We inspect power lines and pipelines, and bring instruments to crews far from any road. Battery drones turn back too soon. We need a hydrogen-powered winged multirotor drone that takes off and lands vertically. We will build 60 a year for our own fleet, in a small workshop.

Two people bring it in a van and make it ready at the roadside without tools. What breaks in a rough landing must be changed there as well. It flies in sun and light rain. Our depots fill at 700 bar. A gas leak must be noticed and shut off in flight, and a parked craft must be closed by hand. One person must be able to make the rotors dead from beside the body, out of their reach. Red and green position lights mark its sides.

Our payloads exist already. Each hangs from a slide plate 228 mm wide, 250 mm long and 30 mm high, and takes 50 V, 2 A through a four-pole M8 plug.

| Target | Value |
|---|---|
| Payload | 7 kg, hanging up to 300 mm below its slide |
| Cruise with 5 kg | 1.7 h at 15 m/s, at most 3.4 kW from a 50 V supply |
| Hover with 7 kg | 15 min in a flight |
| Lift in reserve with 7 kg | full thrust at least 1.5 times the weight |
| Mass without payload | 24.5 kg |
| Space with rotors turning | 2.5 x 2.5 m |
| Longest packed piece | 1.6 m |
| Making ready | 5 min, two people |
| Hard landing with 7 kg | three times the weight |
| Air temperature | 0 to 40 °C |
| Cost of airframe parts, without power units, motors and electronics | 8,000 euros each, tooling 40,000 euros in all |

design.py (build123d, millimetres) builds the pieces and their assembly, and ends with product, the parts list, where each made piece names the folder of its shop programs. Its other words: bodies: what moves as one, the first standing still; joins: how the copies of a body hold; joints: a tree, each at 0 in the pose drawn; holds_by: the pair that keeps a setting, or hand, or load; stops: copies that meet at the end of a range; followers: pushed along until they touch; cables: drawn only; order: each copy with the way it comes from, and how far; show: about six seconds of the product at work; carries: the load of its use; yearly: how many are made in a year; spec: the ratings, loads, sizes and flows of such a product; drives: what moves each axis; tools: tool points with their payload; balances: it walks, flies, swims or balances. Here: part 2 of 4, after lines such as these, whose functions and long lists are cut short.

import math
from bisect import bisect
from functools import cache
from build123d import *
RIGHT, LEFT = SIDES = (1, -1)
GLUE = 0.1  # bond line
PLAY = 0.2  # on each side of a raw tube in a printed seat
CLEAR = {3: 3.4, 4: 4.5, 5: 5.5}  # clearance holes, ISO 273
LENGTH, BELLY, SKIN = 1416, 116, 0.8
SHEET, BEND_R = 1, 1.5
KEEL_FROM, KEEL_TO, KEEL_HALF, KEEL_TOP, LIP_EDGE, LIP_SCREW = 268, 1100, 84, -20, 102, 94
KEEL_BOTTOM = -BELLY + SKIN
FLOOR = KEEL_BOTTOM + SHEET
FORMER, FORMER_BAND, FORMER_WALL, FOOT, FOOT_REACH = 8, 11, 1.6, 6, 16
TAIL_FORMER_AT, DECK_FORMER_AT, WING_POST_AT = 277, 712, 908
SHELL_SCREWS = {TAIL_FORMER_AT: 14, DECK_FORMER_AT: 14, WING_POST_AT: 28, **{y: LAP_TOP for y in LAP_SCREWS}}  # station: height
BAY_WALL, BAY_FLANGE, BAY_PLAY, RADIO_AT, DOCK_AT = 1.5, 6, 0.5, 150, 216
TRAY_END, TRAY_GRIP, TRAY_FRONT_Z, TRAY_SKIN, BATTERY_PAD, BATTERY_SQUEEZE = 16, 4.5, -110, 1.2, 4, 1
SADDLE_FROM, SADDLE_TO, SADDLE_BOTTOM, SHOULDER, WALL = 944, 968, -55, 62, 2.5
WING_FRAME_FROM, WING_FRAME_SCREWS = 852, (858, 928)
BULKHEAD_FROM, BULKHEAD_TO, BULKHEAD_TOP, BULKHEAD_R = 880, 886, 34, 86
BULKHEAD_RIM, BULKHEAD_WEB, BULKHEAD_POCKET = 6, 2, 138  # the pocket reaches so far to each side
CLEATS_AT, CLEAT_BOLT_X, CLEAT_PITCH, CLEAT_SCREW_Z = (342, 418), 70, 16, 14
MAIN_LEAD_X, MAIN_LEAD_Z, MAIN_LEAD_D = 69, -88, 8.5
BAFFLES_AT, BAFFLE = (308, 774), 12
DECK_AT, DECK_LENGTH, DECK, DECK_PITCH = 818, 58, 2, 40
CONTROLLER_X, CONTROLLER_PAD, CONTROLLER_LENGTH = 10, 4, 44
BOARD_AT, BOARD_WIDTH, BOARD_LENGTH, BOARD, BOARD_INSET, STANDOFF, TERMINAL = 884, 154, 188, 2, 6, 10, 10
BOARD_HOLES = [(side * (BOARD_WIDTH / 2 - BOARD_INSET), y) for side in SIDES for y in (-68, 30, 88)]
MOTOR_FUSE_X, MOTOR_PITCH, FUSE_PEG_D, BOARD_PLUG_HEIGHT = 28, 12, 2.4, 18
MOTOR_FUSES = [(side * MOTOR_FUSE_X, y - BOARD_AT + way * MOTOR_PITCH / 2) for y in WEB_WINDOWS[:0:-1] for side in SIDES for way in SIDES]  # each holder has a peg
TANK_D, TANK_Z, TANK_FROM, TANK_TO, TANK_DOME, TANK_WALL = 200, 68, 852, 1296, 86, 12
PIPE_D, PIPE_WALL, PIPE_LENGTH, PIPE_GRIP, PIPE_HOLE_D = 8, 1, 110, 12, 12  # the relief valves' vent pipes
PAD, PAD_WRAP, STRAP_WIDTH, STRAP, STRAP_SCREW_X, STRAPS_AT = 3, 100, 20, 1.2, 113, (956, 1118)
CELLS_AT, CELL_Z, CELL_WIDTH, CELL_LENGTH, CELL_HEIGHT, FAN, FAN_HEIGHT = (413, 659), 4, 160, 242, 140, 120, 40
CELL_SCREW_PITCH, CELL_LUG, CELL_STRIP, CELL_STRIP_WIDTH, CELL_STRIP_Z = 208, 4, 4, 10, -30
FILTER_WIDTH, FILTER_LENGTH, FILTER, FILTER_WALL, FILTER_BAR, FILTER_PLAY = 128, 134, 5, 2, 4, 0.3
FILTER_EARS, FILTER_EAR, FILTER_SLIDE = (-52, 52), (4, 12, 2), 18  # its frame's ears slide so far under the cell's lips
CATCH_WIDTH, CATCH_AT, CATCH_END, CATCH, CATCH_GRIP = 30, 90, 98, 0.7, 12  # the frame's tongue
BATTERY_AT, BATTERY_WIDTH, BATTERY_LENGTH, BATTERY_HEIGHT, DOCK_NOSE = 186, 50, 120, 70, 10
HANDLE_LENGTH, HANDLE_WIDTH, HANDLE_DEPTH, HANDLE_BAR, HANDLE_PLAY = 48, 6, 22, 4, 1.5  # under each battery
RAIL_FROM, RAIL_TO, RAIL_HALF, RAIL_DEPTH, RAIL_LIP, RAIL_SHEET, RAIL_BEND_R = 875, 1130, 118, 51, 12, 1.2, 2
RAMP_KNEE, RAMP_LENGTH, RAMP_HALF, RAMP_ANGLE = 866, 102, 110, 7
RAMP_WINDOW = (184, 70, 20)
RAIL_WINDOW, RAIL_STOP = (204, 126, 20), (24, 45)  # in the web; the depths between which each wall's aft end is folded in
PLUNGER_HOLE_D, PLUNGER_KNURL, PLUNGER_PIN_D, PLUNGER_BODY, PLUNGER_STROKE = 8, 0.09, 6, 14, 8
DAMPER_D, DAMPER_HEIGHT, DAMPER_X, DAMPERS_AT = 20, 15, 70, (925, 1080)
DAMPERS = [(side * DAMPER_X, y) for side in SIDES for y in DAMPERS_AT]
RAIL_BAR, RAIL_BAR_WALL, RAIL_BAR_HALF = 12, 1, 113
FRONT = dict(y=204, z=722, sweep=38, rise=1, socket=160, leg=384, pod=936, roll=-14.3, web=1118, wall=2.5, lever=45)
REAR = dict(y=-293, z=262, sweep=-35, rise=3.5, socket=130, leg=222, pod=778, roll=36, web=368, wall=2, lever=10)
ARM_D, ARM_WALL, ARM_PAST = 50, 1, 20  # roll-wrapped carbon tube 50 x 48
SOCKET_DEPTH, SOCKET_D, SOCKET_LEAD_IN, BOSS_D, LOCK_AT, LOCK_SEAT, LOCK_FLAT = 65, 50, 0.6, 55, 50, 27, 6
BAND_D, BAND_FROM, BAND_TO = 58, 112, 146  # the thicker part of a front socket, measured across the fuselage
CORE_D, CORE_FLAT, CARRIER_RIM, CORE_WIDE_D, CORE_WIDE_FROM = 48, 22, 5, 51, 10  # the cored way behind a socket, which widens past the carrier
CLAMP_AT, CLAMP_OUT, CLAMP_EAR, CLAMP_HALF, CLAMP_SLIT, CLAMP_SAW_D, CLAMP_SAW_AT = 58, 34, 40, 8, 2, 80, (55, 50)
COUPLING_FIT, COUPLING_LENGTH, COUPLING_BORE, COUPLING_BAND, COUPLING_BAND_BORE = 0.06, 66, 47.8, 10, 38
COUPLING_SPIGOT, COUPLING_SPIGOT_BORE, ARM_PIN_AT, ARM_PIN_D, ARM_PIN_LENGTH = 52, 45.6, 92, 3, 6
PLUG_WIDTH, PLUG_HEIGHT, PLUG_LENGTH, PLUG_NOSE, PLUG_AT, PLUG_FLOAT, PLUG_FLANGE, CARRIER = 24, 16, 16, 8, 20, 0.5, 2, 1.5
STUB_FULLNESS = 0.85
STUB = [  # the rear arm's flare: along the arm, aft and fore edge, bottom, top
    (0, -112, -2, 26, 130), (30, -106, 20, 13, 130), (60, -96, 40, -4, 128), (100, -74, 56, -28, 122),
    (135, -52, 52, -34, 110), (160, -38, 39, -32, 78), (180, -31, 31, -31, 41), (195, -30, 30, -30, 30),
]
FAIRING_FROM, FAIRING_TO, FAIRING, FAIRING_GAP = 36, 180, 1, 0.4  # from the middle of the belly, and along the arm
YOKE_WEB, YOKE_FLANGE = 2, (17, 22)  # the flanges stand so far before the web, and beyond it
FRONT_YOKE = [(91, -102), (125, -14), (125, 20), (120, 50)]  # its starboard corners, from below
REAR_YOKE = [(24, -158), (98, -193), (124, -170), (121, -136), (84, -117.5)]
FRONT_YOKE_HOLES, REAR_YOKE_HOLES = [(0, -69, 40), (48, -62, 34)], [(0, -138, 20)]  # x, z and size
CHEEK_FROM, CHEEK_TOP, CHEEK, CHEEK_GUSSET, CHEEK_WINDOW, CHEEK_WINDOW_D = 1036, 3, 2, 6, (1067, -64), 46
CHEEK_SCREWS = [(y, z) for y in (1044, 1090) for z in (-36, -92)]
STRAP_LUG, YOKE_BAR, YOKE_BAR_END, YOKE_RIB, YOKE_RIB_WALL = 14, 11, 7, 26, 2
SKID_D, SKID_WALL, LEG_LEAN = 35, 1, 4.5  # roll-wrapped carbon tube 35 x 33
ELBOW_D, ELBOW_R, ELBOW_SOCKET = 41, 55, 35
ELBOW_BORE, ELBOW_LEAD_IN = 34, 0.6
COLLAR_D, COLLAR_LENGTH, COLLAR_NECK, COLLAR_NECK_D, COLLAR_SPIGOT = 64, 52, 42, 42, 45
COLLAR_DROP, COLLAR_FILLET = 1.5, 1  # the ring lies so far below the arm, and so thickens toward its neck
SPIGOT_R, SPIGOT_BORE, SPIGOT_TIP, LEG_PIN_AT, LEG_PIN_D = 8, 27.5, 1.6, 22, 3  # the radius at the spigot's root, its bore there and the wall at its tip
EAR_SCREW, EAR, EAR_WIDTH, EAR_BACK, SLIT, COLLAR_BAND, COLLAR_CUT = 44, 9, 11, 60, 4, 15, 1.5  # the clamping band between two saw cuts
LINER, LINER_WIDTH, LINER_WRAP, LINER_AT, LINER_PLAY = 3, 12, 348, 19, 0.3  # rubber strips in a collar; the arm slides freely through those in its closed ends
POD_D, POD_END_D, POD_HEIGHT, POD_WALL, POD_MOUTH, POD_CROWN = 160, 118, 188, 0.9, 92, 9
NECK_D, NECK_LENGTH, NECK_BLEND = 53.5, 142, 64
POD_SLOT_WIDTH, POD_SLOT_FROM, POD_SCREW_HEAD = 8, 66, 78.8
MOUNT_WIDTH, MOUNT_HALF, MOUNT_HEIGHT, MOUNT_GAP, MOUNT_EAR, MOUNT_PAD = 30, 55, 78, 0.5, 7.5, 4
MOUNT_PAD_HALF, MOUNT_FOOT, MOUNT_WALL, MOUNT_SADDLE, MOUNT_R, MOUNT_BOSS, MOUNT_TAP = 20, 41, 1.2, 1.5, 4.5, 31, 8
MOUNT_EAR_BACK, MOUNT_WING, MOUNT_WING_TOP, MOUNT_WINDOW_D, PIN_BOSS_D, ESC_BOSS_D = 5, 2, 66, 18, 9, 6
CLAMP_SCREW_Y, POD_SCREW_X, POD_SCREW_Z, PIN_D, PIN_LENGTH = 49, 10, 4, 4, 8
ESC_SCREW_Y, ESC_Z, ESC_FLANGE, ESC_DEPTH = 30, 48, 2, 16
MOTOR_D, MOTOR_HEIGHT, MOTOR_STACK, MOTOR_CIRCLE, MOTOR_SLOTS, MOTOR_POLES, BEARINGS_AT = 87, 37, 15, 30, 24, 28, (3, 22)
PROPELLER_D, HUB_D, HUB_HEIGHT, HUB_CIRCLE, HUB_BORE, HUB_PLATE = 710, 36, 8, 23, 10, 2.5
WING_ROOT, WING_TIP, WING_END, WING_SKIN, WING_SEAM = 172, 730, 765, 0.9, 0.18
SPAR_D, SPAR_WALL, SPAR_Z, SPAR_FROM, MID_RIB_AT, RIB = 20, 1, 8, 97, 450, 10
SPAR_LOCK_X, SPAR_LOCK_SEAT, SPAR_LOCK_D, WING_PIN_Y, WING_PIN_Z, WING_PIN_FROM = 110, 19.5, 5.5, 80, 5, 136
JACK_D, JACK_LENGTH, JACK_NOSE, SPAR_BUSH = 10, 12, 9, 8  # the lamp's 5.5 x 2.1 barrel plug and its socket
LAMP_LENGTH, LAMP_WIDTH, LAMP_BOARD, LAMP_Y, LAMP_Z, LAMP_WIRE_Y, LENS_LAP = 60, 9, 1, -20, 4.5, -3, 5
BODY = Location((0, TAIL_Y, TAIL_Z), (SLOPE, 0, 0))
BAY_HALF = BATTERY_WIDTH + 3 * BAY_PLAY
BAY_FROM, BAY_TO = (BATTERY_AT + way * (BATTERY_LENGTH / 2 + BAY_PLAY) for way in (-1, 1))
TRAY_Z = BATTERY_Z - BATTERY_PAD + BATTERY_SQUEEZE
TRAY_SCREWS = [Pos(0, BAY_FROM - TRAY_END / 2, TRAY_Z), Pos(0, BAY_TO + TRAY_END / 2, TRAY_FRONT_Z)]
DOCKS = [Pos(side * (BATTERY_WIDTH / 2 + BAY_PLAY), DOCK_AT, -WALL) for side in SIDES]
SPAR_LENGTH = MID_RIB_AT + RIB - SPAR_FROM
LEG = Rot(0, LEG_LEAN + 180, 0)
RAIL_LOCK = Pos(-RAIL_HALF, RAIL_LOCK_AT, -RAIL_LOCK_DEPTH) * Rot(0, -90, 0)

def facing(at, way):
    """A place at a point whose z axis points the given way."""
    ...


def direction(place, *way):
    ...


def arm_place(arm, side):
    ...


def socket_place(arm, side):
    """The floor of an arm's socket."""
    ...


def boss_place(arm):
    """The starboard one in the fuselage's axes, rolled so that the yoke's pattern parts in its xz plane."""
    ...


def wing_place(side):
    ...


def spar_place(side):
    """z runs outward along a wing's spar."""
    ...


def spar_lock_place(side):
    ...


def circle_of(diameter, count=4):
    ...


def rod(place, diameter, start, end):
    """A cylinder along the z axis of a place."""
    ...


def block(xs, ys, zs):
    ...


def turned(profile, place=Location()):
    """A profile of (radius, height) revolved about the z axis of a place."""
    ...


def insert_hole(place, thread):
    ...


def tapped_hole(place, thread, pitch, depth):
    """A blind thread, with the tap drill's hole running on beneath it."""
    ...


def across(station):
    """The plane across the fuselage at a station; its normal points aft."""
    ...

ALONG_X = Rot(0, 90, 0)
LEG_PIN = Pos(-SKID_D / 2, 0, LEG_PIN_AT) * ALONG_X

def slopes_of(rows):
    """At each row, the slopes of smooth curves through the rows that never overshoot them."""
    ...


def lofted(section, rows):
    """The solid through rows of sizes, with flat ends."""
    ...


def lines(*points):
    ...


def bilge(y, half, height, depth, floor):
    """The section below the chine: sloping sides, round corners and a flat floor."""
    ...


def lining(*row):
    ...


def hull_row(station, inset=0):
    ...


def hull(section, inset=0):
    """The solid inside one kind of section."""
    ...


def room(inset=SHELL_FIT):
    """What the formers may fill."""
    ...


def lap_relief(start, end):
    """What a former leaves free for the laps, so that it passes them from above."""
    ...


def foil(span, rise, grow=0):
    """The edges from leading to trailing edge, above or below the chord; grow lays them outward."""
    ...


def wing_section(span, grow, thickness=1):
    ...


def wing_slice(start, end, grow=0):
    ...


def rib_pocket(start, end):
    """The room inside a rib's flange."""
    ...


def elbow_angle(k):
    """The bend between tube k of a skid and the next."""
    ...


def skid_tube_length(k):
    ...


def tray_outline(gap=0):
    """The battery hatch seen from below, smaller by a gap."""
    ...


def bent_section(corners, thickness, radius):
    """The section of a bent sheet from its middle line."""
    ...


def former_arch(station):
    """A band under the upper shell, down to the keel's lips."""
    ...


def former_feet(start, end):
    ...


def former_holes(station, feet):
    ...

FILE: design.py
def posts(station):
    """Two posts against the upper shell, for its screws."""
    arch, inside = former_arch(station), hull_row(station)[1] - 26
    return [arch & block((side * inside, side * 200), (station - FORMER, station + FORMER), (KEEL_TOP, SHELL_SCREWS[station] + 8)) for side in SIDES]


def tank_seat(grow=0):
    return rod(facing((0, SADDLE_FROM - 1, TANK_Z), (0, 1, 0)), TANK_D + 2 * (PAD + grow), 0, TANK_TO - SADDLE_FROM)


def strap_places(station):
    return [Pos(side * STRAP_SCREW_X, station, SHOULDER) for side in SIDES]


def make_wing_frame():
    """The cylinder's rear saddle, and the sockets of both wings on a bulkhead that carries their bending across."""
    inside = KEEL_HALF - SHEET - 1
    pocket = hull_row(SADDLE_TO)[1] - 14
    underside = [(-200, KEEL_TOP), (-inside, KEEL_TOP), (-inside + 30, SADDLE_BOTTOM), (inside - 30, SADDLE_BOTTOM), (inside, KEEL_TOP), (200, KEEL_TOP)]
    with BuildPart() as frame:
        with BuildSketch(across(SADDLE_TO)):
            Polygon(*underside, (200, SHOULDER), (-200, SHOULDER), align=None)
        extrude(amount=SADDLE_TO - SADDLE_FROM)
        with BuildSketch(across(SADDLE_TO)):
            Polygon((-pocket, SHOULDER - 10), (-pocket, KEEL_TOP + WALL), (-inside + 1, KEEL_TOP + WALL), (-inside + 31, SADDLE_BOTTOM + WALL),
                    (inside - 31, SADDLE_BOTTOM + WALL), (inside - 1, KEEL_TOP + WALL), (pocket, KEEL_TOP + WALL), (pocket, SHOULDER - 10), align=None)
            with Locations((0, TANK_Z)):
                Circle(TANK_D / 2 + PAD + WALL, mode=Mode.SUBTRACT)
        extrude(amount=SADDLE_TO - SADDLE_FROM - WALL, mode=Mode.SUBTRACT)
        add(tank_seat(), mode=Mode.SUBTRACT)
        with BuildSketch(across(BULKHEAD_TO)) as bulkhead:
            Polygon(*underside, (200, BULKHEAD_TOP), (-200, BULKHEAD_TOP), align=None)
            with Locations((0, TANK_Z)):
                Circle(BULKHEAD_R, mode=Mode.SUBTRACT)
        extrude(amount=BULKHEAD_TO - BULKHEAD_FROM)
        with BuildSketch(across(BULKHEAD_TO)):
            add(bulkhead.sketch_local)
            offset(amount=-BULKHEAD_RIM, kind=Kind.INTERSECTION)
            Rectangle(2 * BULKHEAD_POCKET, 2 * BELLY, mode=Mode.INTERSECT)
        extrude(amount=BULKHEAD_TO - BULKHEAD_FROM - BULKHEAD_WEB, mode=Mode.SUBTRACT)
        for side in SIDES:
            wing = wing_place(side)
            add(rod(spar_place(side), SPAR_D + 7, SPAR_FROM - WALL, 200))
            add(rod(spar_place(side), JACK_D + 2 * WALL, SPAR_FROM - JACK_LENGTH - 2, SPAR_FROM))
            add(rod(spar_lock_place(side), 12, -SPAR_LOCK_SEAT, 0))
            add(rod(wing * Pos(0, WING_PIN_Y, WING_PIN_Z) * Rot(0, side * 90, 0), 12, WING_PIN_FROM - 4, 200))
            add(block((side * (KEEL_HALF + 2), side * 200), (WING_FRAME_FROM, SADDLE_FROM + 1), (KEEL_TOP, KEEL_TOP + 2)))
        add(former_feet(WING_FRAME_FROM, SADDLE_FROM + 1))
        add(room(), mode=Mode.INTERSECT)
        add(lap_relief(WING_FRAME_FROM, SADDLE_TO), mode=Mode.SUBTRACT)
        add(posts(WING_POST_AT))
        for side in SIDES:
            spar, pin = spar_place(side), wing_place(side) * Pos(0, WING_PIN_Y, WING_PIN_Z) * Rot(0, side * 90, 0)
            add([rod(spar, SPAR_D + 2 * PLAY, SPAR_FROM, 200), rod(pin, 6 + 2 * PLAY, WING_PIN_FROM - 1, 200)], mode=Mode.SUBTRACT)
            add([rod(spar, JACK_D + 2 * GLUE, SPAR_FROM - JACK_LENGTH, 200), rod(spar, 6, SPAR_FROM - JACK_LENGTH - 3, 200)], mode=Mode.SUBTRACT)
            add(rod(spar_lock_place(side), 6, -SPAR_LOCK_SEAT, 0), mode=Mode.SUBTRACT)
        add(former_holes(WING_POST_AT, WING_FRAME_SCREWS) + [insert_hole(place, 4) for place in strap_places(STRAPS_AT[0])], mode=Mode.SUBTRACT)
    return frame.part


def beyond_web(arm, gap):
    """The room beyond the starboard half of a yoke's web, on the side to which its arms point; the web folds to follow the arm."""
    way = math.copysign(1, arm["sweep"])
    return block((0, 300), (arm["web"] + way * gap, arm["web"] + way * 300), (-300, 200)) & block((-500, 500), (way * gap, way * 500), (-500, 500)).moved(boss_place(arm))


def before_web(arm, gap):
    """The room on the other side, beyond a flat plane."""
    way = math.copysign(1, arm["sweep"])
    return block((-300, 300), (arm["web"] - way * gap, arm["web"] - way * 300), (-300, 200))


def yoke_beam(arm, corners, holes):
    """A web with a flange all round it; the front one is hollowed for the cylinder."""
    with BuildSketch() as outline:
        Polygon(*corners, *((-x, z) for x, z in corners[::-1]), align=None)
        with Locations((0, TANK_Z)):
            Circle(TANK_D / 2 + PAD, mode=Mode.SUBTRACT)
    with BuildPart() as web:
        with BuildSketch(across(arm["web"])):
            add(outline.sketch)
            for x, z, d in holes:
                with Locations((x, z)):
                    Circle(d / 2, mode=Mode.SUBTRACT)
        extrude(amount=100, both=True)
        add(beyond_web(arm, -YOKE_WEB / 2), mode=Mode.INTERSECT)
        add(beyond_web(arm, YOKE_WEB / 2), mode=Mode.SUBTRACT)
    with BuildPart() as flange:
        with BuildSketch(across(arm["web"])):
            add(outline.sketch)
            offset(amount=-arm["wall"], kind=Kind.INTERSECTION, mode=Mode.SUBTRACT)
        extrude(amount=100, both=True)
        split(bisect_by=Plane.YZ, keep=Keep.TOP)
        add([before_web(arm, YOKE_FLANGE[0]), beyond_web(arm, YOKE_FLANGE[1])], mode=Mode.SUBTRACT)
    return [web.part, flange.part]


def boss_end(arm, wall=0):
    """What cuts a socket's inner end off aslant: the cylinder's seat in front, the beam's underside behind."""
    if arm is FRONT:
        return tank_seat(wall)
    (x0, z0), (x1, z1) = REAR_YOKE[:2]
    return block((-200, 200), (-200, 200), (-100, wall)).moved(Plane((x0, arm["web"], z0), (0, 1, 0), (z0 - z1, 0, x1 - x0)).location)


def clamp_ear(arm, gap=0):
    start, ramp = 2 * CLAMP_AT - SOCKET_DEPTH - gap, CLAMP_EAR - CORE_D / 2
    with BuildPart() as ear:
        with BuildSketch(Plane(boss_place(arm))):
            Polygon((SOCKET_DEPTH, CORE_D / 2), (SOCKET_DEPTH, CLAMP_EAR + gap), (start, CLAMP_EAR + gap), (start - ramp - gap, CORE_D / 2), align=None)
        extrude(amount=CLAMP_HALF + gap, both=True)
    return ear.part


def socket_boss(arm):
    """A socket's tube, with the ear of its clamp; it ends flush with the web, where its harness comes out."""
    with BuildPart() as boss:
        add(rod(boss_place(arm) * ALONG_X, BOSS_D, -2 * SOCKET_DEPTH, SOCKET_DEPTH))
        if arm is FRONT:
            add(rod(boss_place(arm) * ALONG_X, BAND_D, -2 * SOCKET_DEPTH, SOCKET_DEPTH) & block((BAND_FROM, BAND_TO), (0, LENGTH), (-BELLY, BELLY)))
        add(clamp_ear(arm))
        add([boss_end(arm), before_web(arm, YOKE_WEB / 2)], mode=Mode.SUBTRACT)
    return boss.part


def socket_core(arm):
    """The way through a socket as it is cast; its flat clocks the socket carrier."""
    way = rod(ALONG_X, CORE_D, -2 * SOCKET_DEPTH, SOCKET_DEPTH + 1) - block((-2 * SOCKET_DEPTH, 1 - CARRIER_RIM), (-CORE_D, CORE_D), (CORE_FLAT, CORE_D))
    socket = BODY.inverse() * socket_place(arm, RIGHT)
    wide = rod(socket * ALONG_X, CORE_WIDE_D, -2 * SOCKET_DEPTH, -CORE_WIDE_FROM)
    if arm is REAR:  # spares the flange that passes its mouth
        wide -= before_web(arm, YOKE_WEB / 2)
    return way.moved(socket) + wide - boss_end(arm, arm["wall"])


def socket_cuts(arm):
    """What is machined in a socket: its bore with a lead-in, the flat and hole of its lock, the slit and screw holes of its clamp."""
    socket, boss, r = BODY.inverse() * socket_place(arm, RIGHT), boss_place(arm), SOCKET_D / 2
    screw = boss * Pos(CLAMP_AT, CLAMP_OUT, 0)
    return [turned([(0, -CARRIER_RIM), (r, -CARRIER_RIM), (r, SOCKET_DEPTH - SOCKET_LEAD_IN), (r + SOCKET_LEAD_IN + 1, SOCKET_DEPTH + 1), (0, SOCKET_DEPTH + 1)], socket * ALONG_X),
            block((LOCK_AT - LOCK_FLAT, SOCKET_DEPTH + 1), (-12, 12), (-LOCK_SEAT, -BOSS_D)).moved(socket), rod(socket * Pos(LOCK_AT, 0, 0), CLEAR[5], -BOSS_D, 0),
            rod(boss * Pos(*CLAMP_SAW_AT, 0), CLAMP_SAW_D, -CLAMP_SLIT / 2, CLAMP_SLIT / 2), rod(screw, CLEAR[5], -CLAMP_HALF - 1, 0), rod(screw, 5, 0, CLAMP_HALF + 1)]


def front_yoke_casting():
    """The starboard half of a beam under the cylinder, with the lug of its strap and a cheek that reaches back into the keel."""
    inside, web, bottom = KEEL_HALF - SHEET, FRONT["web"], FRONT_YOKE[0][1]
    with BuildPart() as yoke:
        with BuildSketch(Plane.YZ.offset(inside - CHEEK)):
            Polygon((CHEEK_FROM, bottom), (web + YOKE_FLANGE[1], bottom), (web + YOKE_FLANGE[1], CHEEK_TOP), (KEEL_TO, CHEEK_TOP), (CHEEK_FROM, KEEL_TOP - 6), align=None)
        extrude(amount=CHEEK)
        add(block((inside - CHEEK_GUSSET, inside), (web - YOKE_FLANGE[0], web + YOKE_FLANGE[1]), (CHEEK_TOP - CHEEK_GUSSET, CHEEK_TOP)))
        add([*yoke_beam(FRONT, FRONT_YOKE, FRONT_YOKE_HOLES), socket_boss(FRONT)])
        add(block((STRAP_SCREW_X - STRAP_LUG / 2, STRAP_SCREW_X + STRAP_LUG / 2), (web - STRAP_LUG / 2, web + STRAP_LUG / 2 + 3), (FRONT_YOKE[-1][1] - 5, SHOULDER)))
        add([tank_seat(), socket_core(FRONT)], mode=Mode.SUBTRACT)
    return yoke.part


def strap_hole():
    return rod(strap_places(FRONT["web"])[0], 4, -20, 0)


def cheek_holes():
    return [(y, z, CLEAR[4]) for y, z in CHEEK_SCREWS] + [(*CHEEK_WINDOW, CHEEK_WINDOW_D)]


def make_front_yoke():
    """Joins the front arms' sockets to each other and to the keel."""
    with BuildPart() as yoke:
        add(front_yoke_casting())
        add([*socket_cuts(FRONT), strap_hole(), *(rod(Pos(0, y, z) * ALONG_X, d, KEEL_HALF - 10, KEEL_HALF) for y, z, d in cheek_holes())], mode=Mode.SUBTRACT)
        mirror(about=Plane.YZ)
    return yoke.part


def rear_yoke_casting():
    """The starboard half of a beam under the belly, with a ribbed bar that bears on the keel's floor."""
    web, under, (aft, fore) = REAR["web"], KEEL_BOTTOM - YOKE_BAR, CLEATS_AT
    with BuildPart() as yoke:
        with BuildSketch(Plane.YZ.offset(CLEAT_BOLT_X)):
            Polygon((aft + YOKE_BAR_END, under), (web - 8, under - YOKE_RIB), (web + 2, under - YOKE_RIB), (fore - YOKE_BAR_END, under), align=None)
        extrude(amount=YOKE_RIB_WALL / 2, both=True)
        add(block((CLEAT_BOLT_X - YOKE_BAR / 2, CLEAT_BOLT_X + YOKE_BAR / 2), (aft - YOKE_BAR_END, fore + YOKE_BAR_END), (under, KEEL_BOTTOM)))
        add([*yoke_beam(REAR, REAR_YOKE, REAR_YOKE_HOLES), socket_boss(REAR)])
        add(socket_core(REAR), mode=Mode.SUBTRACT)
    return yoke.part


def make_rear_yoke():
    """Joins the rear arms' sockets; four bolts draw its bars up against the keel."""
    with BuildPart() as yoke:
        add(rear_yoke_casting())
        add([*socket_cuts(REAR), *(rod(Pos(CLEAT_BOLT_X, y, KEEL_BOTTOM), 5, -YOKE_BAR, 0) for y in CLEATS_AT)], mode=Mode.SUBTRACT)
        mirror(about=Plane.YZ)
    return yoke.part


def flare(inset=0):
    """The right rear arm's flare, inset from its skin: round at the arm, and fuller as it grows."""
    rows = [(along, *(edge + way * inset * math.hypot(1, slope) for edge, slope, way in zip(edges, slopes, 2 * SIDES)))
            for (along, *edges), slopes in zip(STUB, slopes_of(STUB))]

    def section(along, aft, fore, bottom, top):
        wide, high, end = (fore - aft) / 2, (top - bottom) / 2, STUB[-1][-1] - inset
        across, up = (0.552 * end + STUB_FULLNESS * (half - end) for half in (wide, high))
        quarter = [(wide, 0), (wide, up), (across, high), (0, high)]
        return [[(along, (aft + fore) / 2 + u * y, (bottom + top) / 2 + v * z) for y, z in quarter[::u * v]] for u, v in ((1, 1), (-1, 1), (-1, -1), (1, -1))]
    return lofted(section, rows).moved(BODY.inverse() * arm_place(REAR, RIGHT))


@cache
def stub_fairing():
    """The flare of the right rear arm's root; it is open inboard and toward the belly."""
    socket = BODY.inverse() * socket_place(REAR, RIGHT)
    end = FAIRING_TO - REAR["socket"]
    with BuildPart() as fairing:
        add(flare())
        add(flare(FAIRING) & block((-300, end - 8), (-300, 300), (-300, 300)).moved(socket), mode=Mode.SUBTRACT)
        add([block((end, 300), (-300, 300), (-300, 300)).moved(socket), block((-300, FAIRING_FROM), (0, LENGTH), (-300, 300))], mode=Mode.SUBTRACT)
        split(bisect_by=Plane.XY.offset(-BELLY / 3), keep=Keep.BOTTOM)
        add(hull(bilge, -FAIRING_GAP), mode=Mode.SUBTRACT)
        add([rod(socket * ALONG_X, BOSS_D + 2 * GLUE, 0, SOCKET_DEPTH), rod(socket * Pos(LOCK_AT, 0, 0), 14, -BOSS_D, 0), clamp_ear(REAR, FAIRING_GAP)], mode=Mode.SUBTRACT)
    return fairing.part


def make_stub_fairing(side, aft):
    """Its two halves close round the yoke from behind and from the front, and meet in line with its web."""
    with BuildPart() as half:
        add(stub_fairing())
        add(beyond_web(REAR, GLUE / 2 if aft else -GLUE / 2), mode=Mode.INTERSECT if aft else Mode.SUBTRACT)
        if side == LEFT:
            mirror(about=Plane.YZ, mode=Mode.REPLACE)
    return half.part


def deck_outline():
    with BuildSketch() as outline:
        RectangleRounded(2 * LIP_EDGE, DECK_LENGTH, 5)
        with Locations([(CONTROLLER_X + way * 22, 0) for way in SIDES]):
            Circle(14, mode=Mode.SUBTRACT)
        with GridLocations(2 * LIP_SCREW, DECK_PITCH, 2, 2):
            Circle(CLEAR[3] / 2, mode=Mode.SUBTRACT)
    return outline.sketch


def make_controller_deck():
    with BuildPart() as deck:
        extrude(deck_outline(), DECK)
    return deck.part


def make_controller_pad():
    with BuildPart() as pad:
        with BuildSketch():
            RectangleRounded(90, 42, 4)
        extrude(amount=CONTROLLER_PAD)
    return pad.part


def handle_slots():
    """Room for the batteries' handles."""
    with BuildSketch() as slots:
        with Locations([(dock.position.X, DOCK_AT) for dock in DOCKS]):
            RectangleRounded(HANDLE_WIDTH + 2 * HANDLE_PLAY, HANDLE_LENGTH + 2 * HANDLE_PLAY, 2)
    return slots.sketch


def make_battery_tray():
    """The hatch under the batteries, flush with the belly; it is hollow, and its pad presses them up against their sockets."""
    pitch = (2 * (BAY_HALF - BAY_PLAY) - BAY_WALL) / 3
    with BuildPart() as pockets:
        with BuildSketch(Plane.XY.offset(-BELLY)):
            with Locations((0, BATTERY_AT)):
                with GridLocations(pitch, 0, 3, 1):
                    RectangleRounded(pitch - BAY_WALL, BATTERY_LENGTH - 2 * WALL, 4)
        extrude(amount=BELLY + TRAY_Z - BAY_WALL)
        add(hull(lining, TRAY_SKIN), mode=Mode.INTERSECT)
        with BuildSketch(Plane.XY.offset(TRAY_Z)):
            with Locations((0, BATTERY_AT)):
                with GridLocations(pitch, BATTERY_LENGTH - 32, 3, 2):
                    Circle(12)
            add(handle_slots())
        extrude(amount=-BAY_WALL)
    with BuildPart() as tray:
        extrude(Pos(0, 0, TRAY_Z) * tray_outline(BAY_PLAY), -BELLY)
        add(hull(bilge), mode=Mode.INTERSECT)
        add([pockets.part, block((-BAY_HALF, BAY_HALF), (BAY_TO - BAY_PLAY, KEEL_FROM), (TRAY_FRONT_Z, 0))], mode=Mode.SUBTRACT)
        add([hole for screw in TRAY_SCREWS for hole in (rod(screw, CLEAR[5], -TRAY_GRIP, 0), rod(screw, 11, -20, -TRAY_GRIP))], mode=Mode.SUBTRACT)
    return tray.part


def make_battery_pad():
    with BuildPart() as pad:
        with BuildSketch():
            RectangleRounded(2 * BATTERY_WIDTH - 10, BATTERY_LENGTH / 2, 4)
            add(Pos(0, -BATTERY_AT) * handle_slots(), mode=Mode.SUBTRACT)
        extrude(amount=BATTERY_PAD)
    return pad.part


def make_saddle_pad():
    """A strip of rubber between the cylinder and its saddle."""
    with BuildPart() as pad:
        with BuildSketch(Plane.XY):
            with Locations((TANK_D / 2 + PAD / 2, 0)):
                Rectangle(PAD, STRAP_WIDTH)
        revolve(axis=Axis.Y, revolution_arc=PAD_WRAP)
    return pad.part


def make_cell_strip():
    """Foam, squeezed between a fuel cell and the keel's web, so that no exhaust passes there."""
    with BuildPart() as strip:
        with BuildSketch():
            RectangleRounded(CELL_STRIP_WIDTH, CELL_LENGTH, 2)
        extrude(amount=CELL_STRIP)
    return strip.part


def make_duct_baffle():
    """Closes one end of the keel under the fuel cells, so that they don't breathe their own exhaust; the batteries' leads lie in its notches."""
    half, top = KEEL_HALF - SHEET, CELL_Z - CELL_HEIGHT / 2
    with BuildPart() as baffle:
        with BuildSketch() as outline:
            Polygon((-half, FLOOR), (half, FLOOR), (half, top), (-half, top), align=None)
            fillet(outline.vertices().group_by(Axis.Y)[0], BEND_R + 0.5)
            with Locations([(side * MAIN_LEAD_X, top) for side in SIDES]):
                SlotCenterToCenter(2 * (top - MAIN_LEAD_Z), MAIN_LEAD_D + 0.5, rotation=90, mode=Mode.SUBTRACT)
        extrude(amount=BAFFLE)
    return baffle.part


def make_air_filter():
    """A washable mat on each fuel cell's grille."""
    with BuildPart() as mat:
        with BuildSketch():
            RectangleRounded(FILTER_WIDTH, FILTER_LENGTH, 4)
        extrude(amount=FILTER)
    return mat.part


FRAME_HALF, FRAME_END = (size / 2 + FILTER_WALL for size in (FILTER_WIDTH, FILTER_LENGTH))

def make_filter_frame():
    """Holds a mat stiff. It is laid between a cell's guides and pushed aft until its tongue clicks; lifting the tongue's grip frees it."""
    (reach, length, height), under, top = FILTER_EAR, CATCH + 2 * PLAY, CATCH + 2 * PLAY + FILTER_WALL
    panes = [(size - 3 * FILTER_BAR) / 2 for size in (FILTER_WIDTH, FILTER_LENGTH)]
    with BuildPart() as frame:
        with BuildSketch():
            RectangleRounded(2 * FRAME_HALF, 2 * FRAME_END, 4 + FILTER_WALL)
        extrude(amount=FILTER + FILTER_WALL)
        with BuildSketch(Plane.YZ):
            with Locations([(y, 0) for y in FILTER_EARS]):
                Polygon((-length / 2, 0), (length / 2, 0), (length / 2, height), (3 - length / 2, height), (-length / 2, height / 2), align=None)
        extrude(amount=FRAME_HALF + reach, both=True)
        with BuildSketch(Plane.YZ):
            Polygon((FRAME_END, under), (CATCH_AT - 4, under), (CATCH_AT - 2, PLAY), (CATCH_AT, PLAY), (CATCH_AT, under), (CATCH_END, under), (CATCH_END, CATCH_GRIP - 2),
                    (CATCH_END + 3, CATCH_GRIP - 1), (CATCH_END + 3, CATCH_GRIP), (CATCH_END - 2, CATCH_GRIP), (CATCH_END - 2, top), (FRAME_END, top), align=None)
        extrude(amount=CATCH_WIDTH / 2, both=True)
        add(make_air_filter(), mode=Mode.SUBTRACT)
        with BuildSketch():
            with GridLocations(panes[0] + FILTER_BAR, panes[1] + FILTER_BAR, 2, 2):
                RectangleRounded(*panes, 4)
        extrude(amount=FILTER + FILTER_WALL, mode=Mode.SUBTRACT)
    return frame.part


def make_vent_pipe():
    """Stands straight on a relief valve, so that the jet's 430 N press it into its seat; it blows up, through the canopy."""
    with BuildPart() as pipe:
        with BuildSketch():
            Circle(PIPE_D / 2)
            Circle(PIPE_D / 2 - PIPE_WALL, mode=Mode.SUBTRACT)
        extrude(amount=PIPE_LENGTH)
    return pipe.part


def rail_web_cuts():
    with BuildSketch() as cuts:
        with Locations(DAMPERS):
            Circle(CLEAR[4] / 2)
        with Locations((0, sum(DAMPERS_AT) / 2)):
            RectangleRounded(*RAIL_WINDOW)
    return cuts.sketch


def make_payload_rail():
    """A channel whose lips take a payload's slide from the front, down to two stops; its web runs back up to the belly as a ramp. z = 0 is the top of the web."""
    side, top, bottom = RAIL_HALF - RAIL_SHEET / 2, -RAIL_SHEET / 2, -RAIL_DEPTH + RAIL_SHEET / 2
    lip, knee, angle, stop = RAIL_HALF - RAIL_LIP, RAMP_KNEE, math.radians(RAMP_ANGLE), RAIL_FROM - RAIL_BEND_R - RAIL_SHEET / 2
    with BuildPart() as rail:
        channel = bent_section([(-lip, bottom), (-side, bottom), (-side, top), (side, top), (side, bottom), (lip, bottom)], RAIL_SHEET, RAIL_BEND_R)
        extrude(across(RAIL_FROM) * channel, RAIL_TO - RAIL_FROM, dir=(0, 1, 0))
        ramp = bent_section([(RAIL_FROM, top), (knee, top), (knee - RAMP_LENGTH * math.cos(angle), top + RAMP_LENGTH * math.sin(angle))], RAIL_SHEET, RAIL_BEND_R)
        extrude(Plane.YZ * ramp, RAMP_HALF, both=True)
        for way in SIDES:
            tab = bent_section([(way * side, RAIL_TO), (way * side, stop), (way * lip, stop)], RAIL_SHEET, RAIL_BEND_R)
            extrude(Pos(0, 0, -RAIL_STOP[0]) * tab, RAIL_STOP[1] - RAIL_STOP[0], dir=(0, 0, -1))
        extrude(rail_web_cuts(), -RAIL_SHEET, mode=Mode.SUBTRACT)
        with BuildSketch(Pos(0, knee, top) * Rot(-RAMP_ANGLE, 0, 0) * Pos(0, -RAMP_LENGTH / 2, 0)):
            RectangleRounded(*RAMP_WINDOW)
        extrude(amount=RAIL_SHEET, both=True, mode=Mode.SUBTRACT)
        add(rod(RAIL_LOCK, PLUNGER_HOLE_D, -RAIL_SHEET, 0), mode=Mode.SUBTRACT)
    return rail.part


def make_rail_bar():
    """A channel under the rail's web, which carries both walls to a pair of dampers. z = 0 is its back."""
    with BuildPart() as bar:
        with BuildSketch(Plane.YZ):
            Rectangle(RAIL_BAR, RAIL_BAR, align=(Align.CENTER, Align.MIN))
            with Locations((0, RAIL_BAR_WALL)):
                Rectangle(RAIL_BAR - 2 * RAIL_BAR_WALL, RAIL_BAR, align=(Align.CENTER, Align.MIN), mode=Mode.SUBTRACT)
        extrude(amount=RAIL_BAR_HALF, both=True)
        with Locations([(side * DAMPER_X, 0) for side in SIDES]):
            Hole(CLEAR[4] / 2)
    return bar.part


def make_power_board():
    with BuildPart() as board:
        with BuildSketch():
            Rectangle(BOARD_WIDTH, BOARD_LENGTH)
            with Locations(BOARD_HOLES):
                Circle(3.2 / 2, mode=Mode.SUBTRACT)
            with Locations(MOTOR_FUSES):
                Circle(FUSE_PEG_D / 2, mode=Mode.SUBTRACT)
        extrude(amount=BOARD)
    return board.part


# ---------------------------------------------------------------- arms, pods and skids

ARM_PINS = [facing((ARM_PIN_AT, 0, 0), (0, side, 0)) for side in SIDES]


def arm_holes(arm):
    """Places and sizes of an arm's holes, from the socket's floor: for the pins of its coupling, and of the motor mount."""
    return [*((pin, ARM_PIN_D) for pin in ARM_PINS), *((facing((arm["pod"] - arm["socket"], 0, 0), (0, 0, way)), PIN_D + 0.1) for way in SIDES)]


def arm_length(arm):
    return arm["pod"] - arm["socket"] + ARM_PAST - COUPLING_LENGTH


def arm_tube(arm):
    with BuildPart() as tube:
        with BuildSketch(Plane.YZ.offset(COUPLING_LENGTH)):
            Circle(ARM_D / 2)
            Circle(ARM_D / 2 - ARM_WALL, mode=Mode.SUBTRACT)
        extrude(amount=arm_length(arm))
        add([rod(place, d, 0, ARM_D) for place, d in arm_holes(arm)], mode=Mode.SUBTRACT)
    return tube.part


def make_front_arm():
    return arm_tube(FRONT)


def make_rear_arm():
    return arm_tube(REAR)


def coupling_profile():
    """Radius and height of the coupling: outside from the socket's floor up, then inside from the spigot's end down."""
    plug, spigot, end = (SOCKET_D - COUPLING_FIT) / 2, ARM_D / 2 - ARM_WALL - PLAY, COUPLING_LENGTH + COUPLING_SPIGOT
    thin, band, inner = COUPLING_BORE / 2, COUPLING_BAND_BORE / 2, COUPLING_SPIGOT_BORE / 2
    low, high = (LOCK_AT + way * COUPLING_BAND / 2 for way in (-1, 1))
    return ([(plug - 0.5, 0), (plug, 0.5), (plug, COUPLING_LENGTH), (spigot, COUPLING_LENGTH), (spigot, end - 0.5), (spigot - 0.5, end)],
            [(inner, end), (inner, high + 2), (band, high), (band, low), (thin, low), (thin, 0.3), (thin + 0.3, 0)])


def make_arm_coupling():
    """An arm's root: a plug that is turned to fit the socket, and a spigot that is bonded and pinned in the tube. Its thick band is tapped for the lock screw."""
    outside, inside = coupling_profile()
    with BuildPart() as coupling:
        with BuildSketch(Plane.XZ):
            Polygon(*outside, *inside, align=None)
        revolve(axis=Axis.Z)
        add([rod(Pos(0, 0, LOCK_AT) * ALONG_X, 5, 0, ARM_D), *(rod(ALONG_X.inverse() * pin, ARM_PIN_D, 0, ARM_D) for pin in ARM_PINS)], mode=Mode.SUBTRACT)
    return coupling.part


def plug_block(start, end, grow=0):
    return block((start, end), (-PLUG_WIDTH / 2 - grow, PLUG_WIDTH / 2 + grow), (-PLUG_HEIGHT / 2 - grow, PLUG_HEIGHT / 2 + grow))


def make_plug_carrier():
    """Seats on the coupling's band and holds the plug deep inside the arm; the lock screw's hole clocks it."""
    wide, narrow, seat, back = COUPLING_BORE / 2 - GLUE, COUPLING_BAND_BORE / 2 - PLAY, LOCK_AT - COUPLING_BAND / 2, PLUG_AT + PLAY + PLUG_LENGTH
    with BuildPart() as carrier:
        add(turned([(0, back), (wide, back), (wide, seat - 0.8), (wide - 0.8, seat), (narrow, seat), (narrow, seat + COUPLING_BAND - 0.8), (narrow - 0.8, seat + COUPLING_BAND),
                    (narrow - CARRIER, seat + COUPLING_BAND), (narrow - CARRIER, seat - CARRIER), (wide - CARRIER, seat - CARRIER), (wide - CARRIER, back + CARRIER), (0, back + CARRIER)], ALONG_X))
        add(plug_block(back - PLUG_LENGTH / 2, back, CARRIER))
        add([plug_block(0, back, GLUE), plug_block(0, seat, -CARRIER), rod(Pos(LOCK_AT, 0, 0), CLEAR[5], -ARM_D, 0)], mode=Mode.SUBTRACT)
    return carrier.part


def make_socket_carrier():
    """Seats on the floor of a yoke's bore, clocked by its flat; the socket floats in the end of its stalk."""
    rim, spigot, stalk, face = SOCKET_D / 2 - GLUE, CORE_D / 2 - 2 * PLAY, COUPLING_BORE / 2 - 2, PLUG_AT - PLUG_FLANGE
    with BuildPart() as carrier:
        add(turned([(0, face), (stalk - 2, face), (stalk, 0), (rim, 0), (rim, 0.6 - CARRIER_RIM), (rim - 0.6, -CARRIER_RIM), (spigot, -CARRIER_RIM), (spigot, -CARRIER_RIM - 3),
                    (spigot - 1, -CARRIER_RIM - 4), (stalk - CARRIER, -CARRIER_RIM - 4), (stalk - CARRIER, 0), (stalk - 2 - CARRIER, face - 2), (0, face - 2)], ALONG_X))
        add([plug_block(0, face, PLUG_FLOAT), block((-3 * CARRIER_RIM, -CARRIER_RIM), (-CORE_D, CORE_D), (CORE_FLAT - 2 * PLAY, CORE_D))], mode=Mode.SUBTRACT)
    return carrier.part


ESC_SCREWS = [(side * ESC_SCREW_Y, ESC_Z) for side in SIDES]


def mount_profile(ears=SIDES, wings=False):
    """Half of a motor mount seen along the arm: a saddle, two walls up to the motor's pad, ears on the given sides, and the wings that brace them."""
    saddle, flange, brim = ARM_D / 2 + MOUNT_SADDLE, MOUNT_GAP + MOUNT_WALL, ESC_BOSS_D / 2 + 1
    ear = [(0, MOUNT_GAP), (MOUNT_HALF, MOUNT_GAP), (MOUNT_HALF, MOUNT_EAR), (MOUNT_FOOT, MOUNT_EAR), (MOUNT_FOOT, flange), (0, flange)]
    wing = [(MOUNT_FOOT, MOUNT_GAP), (MOUNT_FOOT, MOUNT_EAR), (ESC_SCREW_Y + brim, ESC_Z + brim / 2), (MOUNT_PAD_HALF, MOUNT_WING_TOP)]
    with BuildSketch() as window:
        Rectangle(2 * (MOUNT_PAD_HALF - MOUNT_WALL), MOUNT_HEIGHT - MOUNT_PAD, align=(Align.CENTER, Align.MIN))
        Circle(saddle, mode=Mode.SUBTRACT)
        with Locations((0, MOUNT_BOSS - PIN_BOSS_D / 2)):
            Circle(PIN_BOSS_D / 2, mode=Mode.SUBTRACT)
        fillet(window.vertices(), MOUNT_R)
    with BuildSketch() as profile:
        Circle(saddle)
        Rectangle(2 * MOUNT_PAD_HALF, MOUNT_HEIGHT, align=(Align.CENTER, Align.MIN))
        for side in ears:
            Polygon(*((side * y, z) for y, z in ear[::side]), align=None)
        if wings:
            Polygon(*wing, *((-y, z) for y, z in wing[::-1]), align=None)
        with Locations((0, MOUNT_GAP)):
            Rectangle(2 * MOUNT_HALF, ARM_D, align=(Align.CENTER, Align.MAX), mode=Mode.SUBTRACT)
        fillet([v for v in profile.vertices() if MOUNT_GAP + GLUE < v.Y < MOUNT_HEIGHT and abs(v.X) < MOUNT_HALF and (wings or v.Y != MOUNT_EAR)], MOUNT_R)
        Circle(ARM_D / 2, mode=Mode.SUBTRACT)
        add(window.sketch, mode=Mode.SUBTRACT)
    return profile.sketch


def make_motor_mount():
    """Two of these clamp the arm's end, base to base; each has one plain and one tapped hole for that. Each ear runs out to one face, for a screw of the pod."""
    with BuildPart() as mount:
        extrude(Plane.YZ * mount_profile(), MOUNT_EAR_BACK, both=True)
        extrude(Plane.YZ * mount_profile(wings=True), MOUNT_WING / 2, both=True)
        for side in SIDES:
            extrude(Plane.YZ * mount_profile([side]), MOUNT_WIDTH / 2, dir=(side, 0, 0))
        add([rod(Pos(0, y, z) * ALONG_X, ESC_BOSS_D, 0, MOUNT_WIDTH / 2) for y, z in ESC_SCREWS])
        add(rod(Pos(0, 0, MOUNT_HEIGHT), MOUNT_WINDOW_D, -MOUNT_PAD, 0), mode=Mode.SUBTRACT)
        with BuildSketch():
            with Locations(circle_of(MOTOR_CIRCLE)):  # through the saddle too, for the key
                Circle(CLEAR[4] / 2)
            with Locations((0, CLAMP_SCREW_Y)):
                Circle(CLEAR[4] / 2)
            with Locations((0, -CLAMP_SCREW_Y)):
                Circle(4 / 2)
        extrude(amount=MOUNT_HEIGHT, mode=Mode.SUBTRACT)
        add(rod(Location(), PIN_D, 0, MOUNT_BOSS + 1), mode=Mode.SUBTRACT)
        for side in SIDES:
            add(tapped_hole(Pos(MOUNT_WIDTH / 2, side * ESC_SCREW_Y, ESC_Z) * ALONG_X, 3, 0.5, MOUNT_TAP), mode=Mode.SUBTRACT)
            add(tapped_hole(facing((side * POD_SCREW_X, side * MOUNT_HALF, POD_SCREW_Z), (0, side, 0)), 3, 0.5, MOUNT_TAP), mode=Mode.SUBTRACT)
    return mount.part


def pod_body(inset):
    """A barrel whose side flares out into the neck on the arm."""
    end, top = POD_END_D / 2 - inset, POD_HEIGHT / 2 - inset
    with BuildPart() as body:
        with BuildSketch(Plane.XZ.rotated((0, 0, -90))):
            with BuildLine():
                ThreePointArc((end, -top), (POD_D / 2 - inset, 0), (end, top))
                Polyline((end, top), (0, top + POD_CROWN), (0, -top - POD_CROWN), (end, -top))
            make_face()
        revolve(axis=Axis.Z)
        with BuildSketch(Plane.YZ):
            Circle(NECK_D / 2 - inset)
        extrude(amount=-NECK_LENGTH + 1.5 * inset)
        fillet(body.edges().filter_by(GeomType.BSPLINE), NECK_BLEND + inset)
    return body.part


POD_SCREWS = [facing((way * POD_SCREW_X, POD_SCREW_HEAD, way * POD_SCREW_Z), (0, 1, 0)) for way in SIDES]


def pod_openings():
    """The arm's bore, the motors' mouths and the cooling slots; all are open to the parting."""
    with BuildPart() as slots:
        with BuildSketch(Plane.YZ):
            with Locations([(0, way * (POD_SLOT_FROM + POD_HEIGHT / 4)) for way in SIDES]):
                SlotOverall(POD_HEIGHT / 2, POD_SLOT_WIDTH, rotation=90)
        extrude(amount=POD_D)
    return [rod(ALONG_X * Rot(0, 0, -90), ARM_D + 0.2, -2 * NECK_LENGTH, -POD_D / 2), rod(Rot(0, 0, -90), POD_MOUTH, -POD_HEIGHT, POD_HEIGHT), *slots.solids()]


def pod_bosses():
    """The screws' bosses, and their countersunk holes."""
    foot = MOUNT_HALF - POD_SCREW_HEAD
    return ([turned([(0, foot), (3.1, foot), (4, -0.3), (0, -0.3)], place) for place in POD_SCREWS],
            [turned([(0, foot), (1.6, foot), (1.85, -1.51), (3.36, 0), (3.4, 2), (0, 2)], place) for place in POD_SCREWS])


def make_pod_half():
    bosses, holes = pod_bosses()
    with BuildPart() as pod:
        add(pod_body(0))
        add([pod_body(POD_WALL), *pod_openings()], mode=Mode.SUBTRACT)
        split(bisect_by=Plane.XZ.offset(-GLUE), keep=Keep.BOTTOM)
        add(bosses)
        add(holes, mode=Mode.SUBTRACT)
    return pod.part


def hub_plate_profile():
    """Radius and height, from the spigot that centres it in the propeller to the top."""
    spigot, rim = HUB_BORE / 2 - 0.05, HUB_D / 2 - 1
    return [(spigot - 0.5, -2.5), (spigot, -2), (spigot, 0), (rim, 0), (rim, HUB_PLATE - 0.8), (rim - 0.8, HUB_PLATE)]


def make_hub_plate():
    profile = hub_plate_profile()
    with BuildPart() as plate:
        with BuildSketch(Plane.XZ):
            Polygon((0, profile[0][1]), *profile, (0, HUB_PLATE), align=None)
        revolve(axis=Axis.Z)
        with Locations(circle_of(HUB_CIRCLE)):
            Hole(CLEAR[3] / 2)
    return plate.part


def collar_core(beyond=0):
    """The bores of a collar's ring and spigot, as they are cast."""
    half, end = COLLAR_LENGTH / 2 + beyond, COLLAR_NECK + COLLAR_SPIGOT
    tip = SKID_D / 2 - SKID_WALL - PLAY - SPIGOT_TIP
    band, seat, wide = (COLLAR_BAND + COLLAR_CUT) / 2, ARM_D / 2 + LINER, ARM_D / 2 + LINER + LINER_PLAY
    return (turned([(0, -half), (wide, -half), (wide, -band - 1), (seat, -band), (seat, band), (wide, band + 1), (wide, half), (0, half)], ALONG_X)
            + turned([(0, 0), (SPIGOT_BORE / 2, 0), (SPIGOT_BORE / 2, COLLAR_NECK), (tip, end), (tip, end + beyond + 1), (0, end + beyond + 1)], LEG))


def collar_casting():
    """A ring with two ears on +y, and a neck that runs out into the spigot with a radius."""
    neck, spigot, end = COLLAR_NECK_D / 2, SKID_D / 2 - SKID_WALL - PLAY, COLLAR_NECK + COLLAR_SPIGOT
    flare = COLLAR_NECK - math.sqrt(SPIGOT_R**2 - (SPIGOT_R - neck + spigot)**2)
    tip, back = EAR_SCREW + EAR_WIDTH / 2, Vector(COLLAR_D / 2, 0).rotate(Axis.Z, EAR_BACK) - (0, COLLAR_DROP)
    with BuildPart() as collar:
        with BuildSketch(Plane.YZ):
            Polygon((0, -EAR), (tip, -EAR), (tip, EAR), back, (0, 0), align=None)
        extrude(amount=EAR_WIDTH / 2, both=True)
        with BuildSketch():
            SlotOverall(2 * tip, EAR_WIDTH, rotation=90)
        extrude(amount=COLLAR_D, both=True, mode=Mode.INTERSECT)
        add(turned([(0, -COLLAR_LENGTH / 2), *((COLLAR_D / 2 - inset, way * (COLLAR_LENGTH / 2 - 0.6 + inset)) for way, inset in ((-1, 0.6), (-1, 0), (1, 0), (1, 0.6))), (0, COLLAR_LENGTH / 2)],
                   Pos(0, 0, -COLLAR_DROP) * ALONG_X))
        with BuildSketch(Plane(LEG * Rot(90, 0, 0))):
            with BuildLine():
                Polyline((spigot, COLLAR_NECK), (spigot, end - 0.6), (spigot - 0.6, end), (0, end), (0, 0), (neck, 0), (neck, flare))
                RadiusArc((neck, flare), (spigot, COLLAR_NECK), SPIGOT_R)
            make_face()
        revolve(axis=Axis((0, 0, 0), direction(LEG, 0, 0, 1)))
        fillet(collar.edges().filter_by(GeomType.BSPLINE), COLLAR_FILLET)
        fillet([edge for edge in collar.edges().filter_by(GeomType.CIRCLE) if abs(abs(edge.arc_center.X) - EAR_WIDTH / 2) < 0.01], COLLAR_FILLET)
        add(collar_core(), mode=Mode.SUBTRACT)
        with BuildSketch(Plane.XZ):
            SlotCenterToCenter(COLLAR_BAND + COLLAR_CUT, SLIT)
        extrude(amount=-COLLAR_D, mode=Mode.SUBTRACT)
    return collar.part


def leg_collar(ear_side):
    """Its closed ends take the leg's moment, through rubber; two cuts free a band between them, which clamps the arm. The spigot is bonded and pinned in the skid."""
    screw = Pos(0, EAR_SCREW, 0)
    with BuildPart() as collar:
        add(collar_casting())
        add([block((way * COLLAR_BAND / 2, way * (COLLAR_BAND / 2 + COLLAR_CUT)), (-COLLAR_D, COLLAR_D), (0, COLLAR_D)) for way in SIDES], mode=Mode.SUBTRACT)
        add([rod(screw, CLEAR[5], -EAR, 0), rod(screw, 5, 0, COLLAR_D), rod(LEG * Pos(0, 0, COLLAR_NECK) * LEG_PIN, LEG_PIN_D, 0, SKID_D)], mode=Mode.SUBTRACT)
        if ear_side == LEFT:
            mirror(about=Plane.XZ, mode=Mode.REPLACE)
    return collar.part


def make_leg_collar_a():
    return leg_collar(RIGHT)


def make_leg_collar_b():
    return leg_collar(LEFT)


def liner_strip(bore):
    with BuildPart() as liner:
        with BuildSketch(Plane.XY):
            with Locations(((bore + LINER) / 2, 0)):
                Rectangle(LINER, LINER_WIDTH)
        revolve(axis=Axis.Y, revolution_arc=LINER_WRAP)
    return liner.part


def make_collar_liner():
    """A strip of rubber in each end of a collar; it springs and damps the leg."""
    return liner_strip(ARM_D + 2 * LINER_PLAY)


def make_clamp_liner():
    """The strip in a collar's band, which grips the arm."""
    return liner_strip(ARM_D)


def make_skid_tube(k):
    """The rear strut, the runner or the front strut; a strut has a hole for the pin of its collar."""
    with BuildPart() as tube:
        with BuildSketch():
            Circle(SKID_D / 2)
            Circle(SKID_D / 2 - SKID_WALL, mode=Mode.SUBTRACT)
        extrude(amount=skid_tube_length(k))
        if k != 1:
            add(rod(LEG_PIN, LEG_PIN_D, -1, SKID_D + 1), mode=Mode.SUBTRACT)
    return tube.part


def skid_elbow(k):
    """A bend with a socket at each end, in which a tube is bonded with epoxy; the craft stands on its four elbows."""
    bend, seat = Axis((ELBOW_R, 0, 0), (0, 1, 0)), SKID_D / 2 + PLAY
    socket = turned([(seat, 0), (ELBOW_D / 2, 0), (ELBOW_D / 2, ELBOW_SOCKET - 1), (ELBOW_D / 2 - 1, ELBOW_SOCKET), (seat + ELBOW_LEAD_IN, ELBOW_SOCKET), (seat, ELBOW_SOCKET - ELBOW_LEAD_IN)])
    with BuildPart() as elbow:
        with BuildSketch():
            Circle(ELBOW_D / 2)
            Circle(ELBOW_BORE / 2, mode=Mode.SUBTRACT)
        revolve(axis=bend, revolution_arc=elbow_angle(k))
        add([socket.rotate(Axis.X, 180), socket.rotate(bend, elbow_angle(k))])
    return elbow.part


def make_rear_skid_elbow():
    return skid_elbow(0)


def make_front_skid_elbow():
    return skid_elbow(1)


# ---------------------------------------------------------------- wings

def make_wing_skin(rise, side):
    sections = []
    for span in (WING_ROOT + GLUE, WING_TIP - GLUE):
        outer, inner = foil(span, rise, WING_SKIN), foil(span, rise)
        sections.append(Wire([*outer, *lines(outer[1] @ 1, inner[1] @ 1), *inner[::-1], *lines(inner[0] @ 0, outer[0] @ 0)]))
    with BuildPart() as skin:
        add(Solid.make_loft(sections, ruled=True))
        split(bisect_by=Plane.XY.offset(math.copysign(WING_SEAM / 2, rise)), keep=Keep.TOP if rise > 0 else Keep.BOTTOM)
        if side == LEFT:
            mirror(about=Plane.YZ, mode=Mode.REPLACE)
    return skin.part


SPAR_AXIS, WING_PIN_AXIS = Pos(0, 0, SPAR_Z) * ALONG_X, Pos(0, WING_PIN_Y, WING_PIN_Z) * ALONG_X


def make_root_rib(side):
    """Closes the wing's root, and fairs it to the fuselage."""
    with BuildPart() as rib:
        add([wing_slice(WING_ROOT - 30, WING_ROOT, WING_SKIN), wing_slice(WING_ROOT, WING_ROOT + RIB, -GLUE)])
        add([rib_pocket(WING_ROOT - 31, WING_ROOT - 2), rib_pocket(WING_ROOT, WING_ROOT + RIB + 1)], mode=Mode.SUBTRACT)
        add([rod(SPAR_AXIS, SPAR_D + 6, WING_ROOT - 30, WING_ROOT + RIB), rod(WING_PIN_AXIS, 11, WING_ROOT - 30, WING_ROOT + RIB)])
        add(hull(lining, -0.5).moved(wing_place(RIGHT).inverse()), mode=Mode.SUBTRACT)
        add([rod(SPAR_AXIS, SPAR_D + 2 * GLUE, 0, WING_TIP), rod(WING_PIN_AXIS, 6 + 2 * GLUE, 0, WING_PIN_FROM + 40)], mode=Mode.SUBTRACT)
        if side == LEFT:
            mirror(about=Plane.YZ, mode=Mode.REPLACE)
    return rib.part


def make_mid_rib(side):
    with BuildPart() as rib:
        add(wing_slice(MID_RIB_AT, MID_RIB_AT + RIB, -GLUE))
        add(rib_pocket(MID_RIB_AT - 1, MID_RIB_AT + RIB - 2), mode=Mode.SUBTRACT)
        add(rod(SPAR_AXIS, SPAR_D + 5, MID_RIB_AT, MID_RIB_AT + RIB))
        add(rod(SPAR_AXIS, SPAR_D + 2 * GLUE, 0, WING_TIP), mode=Mode.SUBTRACT)
        if side == LEFT:
            mirror(about=Plane.YZ, mode=Mode.REPLACE)
    return rib.part


def make_tip_rib(side):
    """Joins the skins to the lens, and carries the lamp board."""
    with BuildPart() as rib:
        add(wing_slice(WING_TIP - RIB, WING_TIP + LENS_LAP, -GLUE))
        add(rib_pocket(WING_TIP - RIB - 1, WING_TIP + LENS_LAP - 2), mode=Mode.SUBTRACT)
        add(rod(Pos(0, LAMP_WIRE_Y, LAMP_Z) * ALONG_X, 7.5, WING_TIP, WING_END), mode=Mode.SUBTRACT)
        if side == LEFT:
            mirror(about=Plane.YZ, mode=Mode.REPLACE)
    return rib.part


def make_tip_lens(side):
    shoulder = WING_END - 8
    with BuildPart() as lens:
        add(Solid.make_loft([wing_section(span, WING_SKIN, thickness) for span, thickness in ((WING_TIP, 1), (shoulder, 1), (WING_END - 3, 0.8), (WING_END, 0.4))], ruled=True))
        add(wing_slice(WING_TIP - 1, shoulder), mode=Mode.SUBTRACT)
        if side == LEFT:
            mirror(about=Plane.YZ, mode=Mode.REPLACE)
    return lens.part


def make_wing_spar():
    with BuildPart() as spar:
        with BuildSketch(Plane.YZ.offset(SPAR_FROM)):
            Circle(SPAR_D / 2)
            Circle(SPAR_D / 2 - SPAR_WALL, mode=Mode.SUBTRACT)
        extrude(amount=SPAR_LENGTH)
        add(rod(Pos(SPAR_LOCK_X, 0, 0), SPAR_LOCK_D, 0, SPAR_D), mode=Mode.SUBTRACT)
    return spar.part


def make_spar_bush():
    """Holds the lamp's socket in the spar's root, where it meets its plug as the wing slides in; another keeps the lead off the spar's outer edge."""
    with BuildPart() as bush:
        with BuildSketch():
            Circle(SPAR_D / 2 - SPAR_WALL - PLAY)
            Circle(JACK_D / 2 + GLUE, mode=Mode.SUBTRACT)
        extrude(amount=SPAR_BUSH)
        chamfer(bush.faces().sort_by(Axis.Z)[-1].outer_wire().edges(), 0.6)
    return bush.part


def make_lamp_board():
    with BuildPart() as board:
        with BuildSketch():
            Rectangle(LAMP_LENGTH, LAMP_WIDTH)
        extrude(amount=LAMP_BOARD)
    return board.part


# ---------------------------------------------------------------- bought units

def make_motor_stator():
    """Base, bearing tube and laminated core. z = 0 is the mounting face."""
    with BuildPart() as stator:
        add(turned([(9, 0), (30, 0), (30, 6), (12.5, 6), (12.5, 13), (22, 13), (22, 16), (12.5, 16), (12.5, BEARINGS_AT[1] + 5), (10.5, BEARINGS_AT[1] + 5),
                    (10.5, BEARINGS_AT[1]), (9.5, BEARINGS_AT[1]), (9.5, BEARINGS_AT[0] + 5), (10.5, BEARINGS_AT[0] + 5), (10.5, BEARINGS_AT[0]), (9, BEARINGS_AT[0])]))
        with BuildSketch(Plane.XY.offset(10)):
            Circle(25)
            Circle(21, mode=Mode.SUBTRACT)
            with PolarLocations(0, MOTOR_SLOTS):
                Polygon((24, -1.5), (37, -1.5), (37, -3.8), (38.8, -3.8), (38.8, 3.8), (37, 3.8), (37, 1.5), (24, 1.5), align=None)
        extrude(amount=MOTOR_STACK)
        add([rod(Pos(x, y, 0), 4, 0, 6) for x, y in circle_of(MOTOR_CIRCLE)], mode=Mode.SUBTRACT)
    return stator.part


def make_motor_winding():
    with BuildPart() as winding:
        with BuildSketch(Plane.XY.offset(8)):
            with PolarLocations(0, MOTOR_SLOTS):
                Polygon((26, -2.9), (36.5, -4), (36.5, 4), (26, 2.9), align=None)
        extrude(amount=MOTOR_STACK + 4)
        with BuildSketch(Plane.XY.offset(10)):
            with PolarLocations(31, MOTOR_SLOTS):
                Rectangle(12, 3)
        extrude(amount=MOTOR_STACK, mode=Mode.SUBTRACT)
        add(turned([(27, 7), (30, 7), (30, 9), (27, 9)]))
    return winding.part


def make_motor_bearing():
    """A shielded 6801 bearing, 12 x 21 x 5."""
    with BuildPart() as bearing:
        add(turned([(6, 0), (7.4, 0), (7.4, 0.3), (9.2, 0.3), (9.2, 0), (10.5, 0), (10.5, 5), (9.2, 5), (9.2, 4.7), (7.4, 4.7), (7.4, 5), (6, 5)]))
    return bearing.part


def make_motor_bell():
    """Bell with its magnets, and the shaft that is held between both bearings."""
    r, shaft, top = MOTOR_D / 2, 5.97, BEARINGS_AT[1] + 5.05
    with BuildPart() as bell:
        add(turned([(0, 1.5), (7.2, 1.5), (7.2, BEARINGS_AT[0] - 0.05), (shaft, BEARINGS_AT[0] - 0.05), (shaft, top), (7.2, top), (7.2, 29), (16, 29), (18, 32), (32, 32), (r - 2, 27),
                    (r - 2, 8), (r, 8), (r, 28), (33, 35), (HUB_D / 2, 35), (HUB_D / 2, MOTOR_HEIGHT), (HUB_BORE / 2 - 0.05, MOTOR_HEIGHT), (HUB_BORE / 2 - 0.05, MOTOR_HEIGHT + 4), (0, MOTOR_HEIGHT + 4)]))
        with BuildSketch(Plane.XY.offset(10)):
            with PolarLocations(r - 2.7, MOTOR_POLES):
                Rectangle(2.6, 7)
        extrude(amount=MOTOR_STACK)
        add([rod(Pos(x, y, 0), 11, 30, MOTOR_HEIGHT) for x, y in circle_of(51, 8)], mode=Mode.SUBTRACT)
        add([rod(Pos(x, y, 0), 3, MOTOR_HEIGHT - 7, MOTOR_HEIGHT) for x, y in circle_of(HUB_CIRCLE)], mode=Mode.SUBTRACT)
    return bell.part
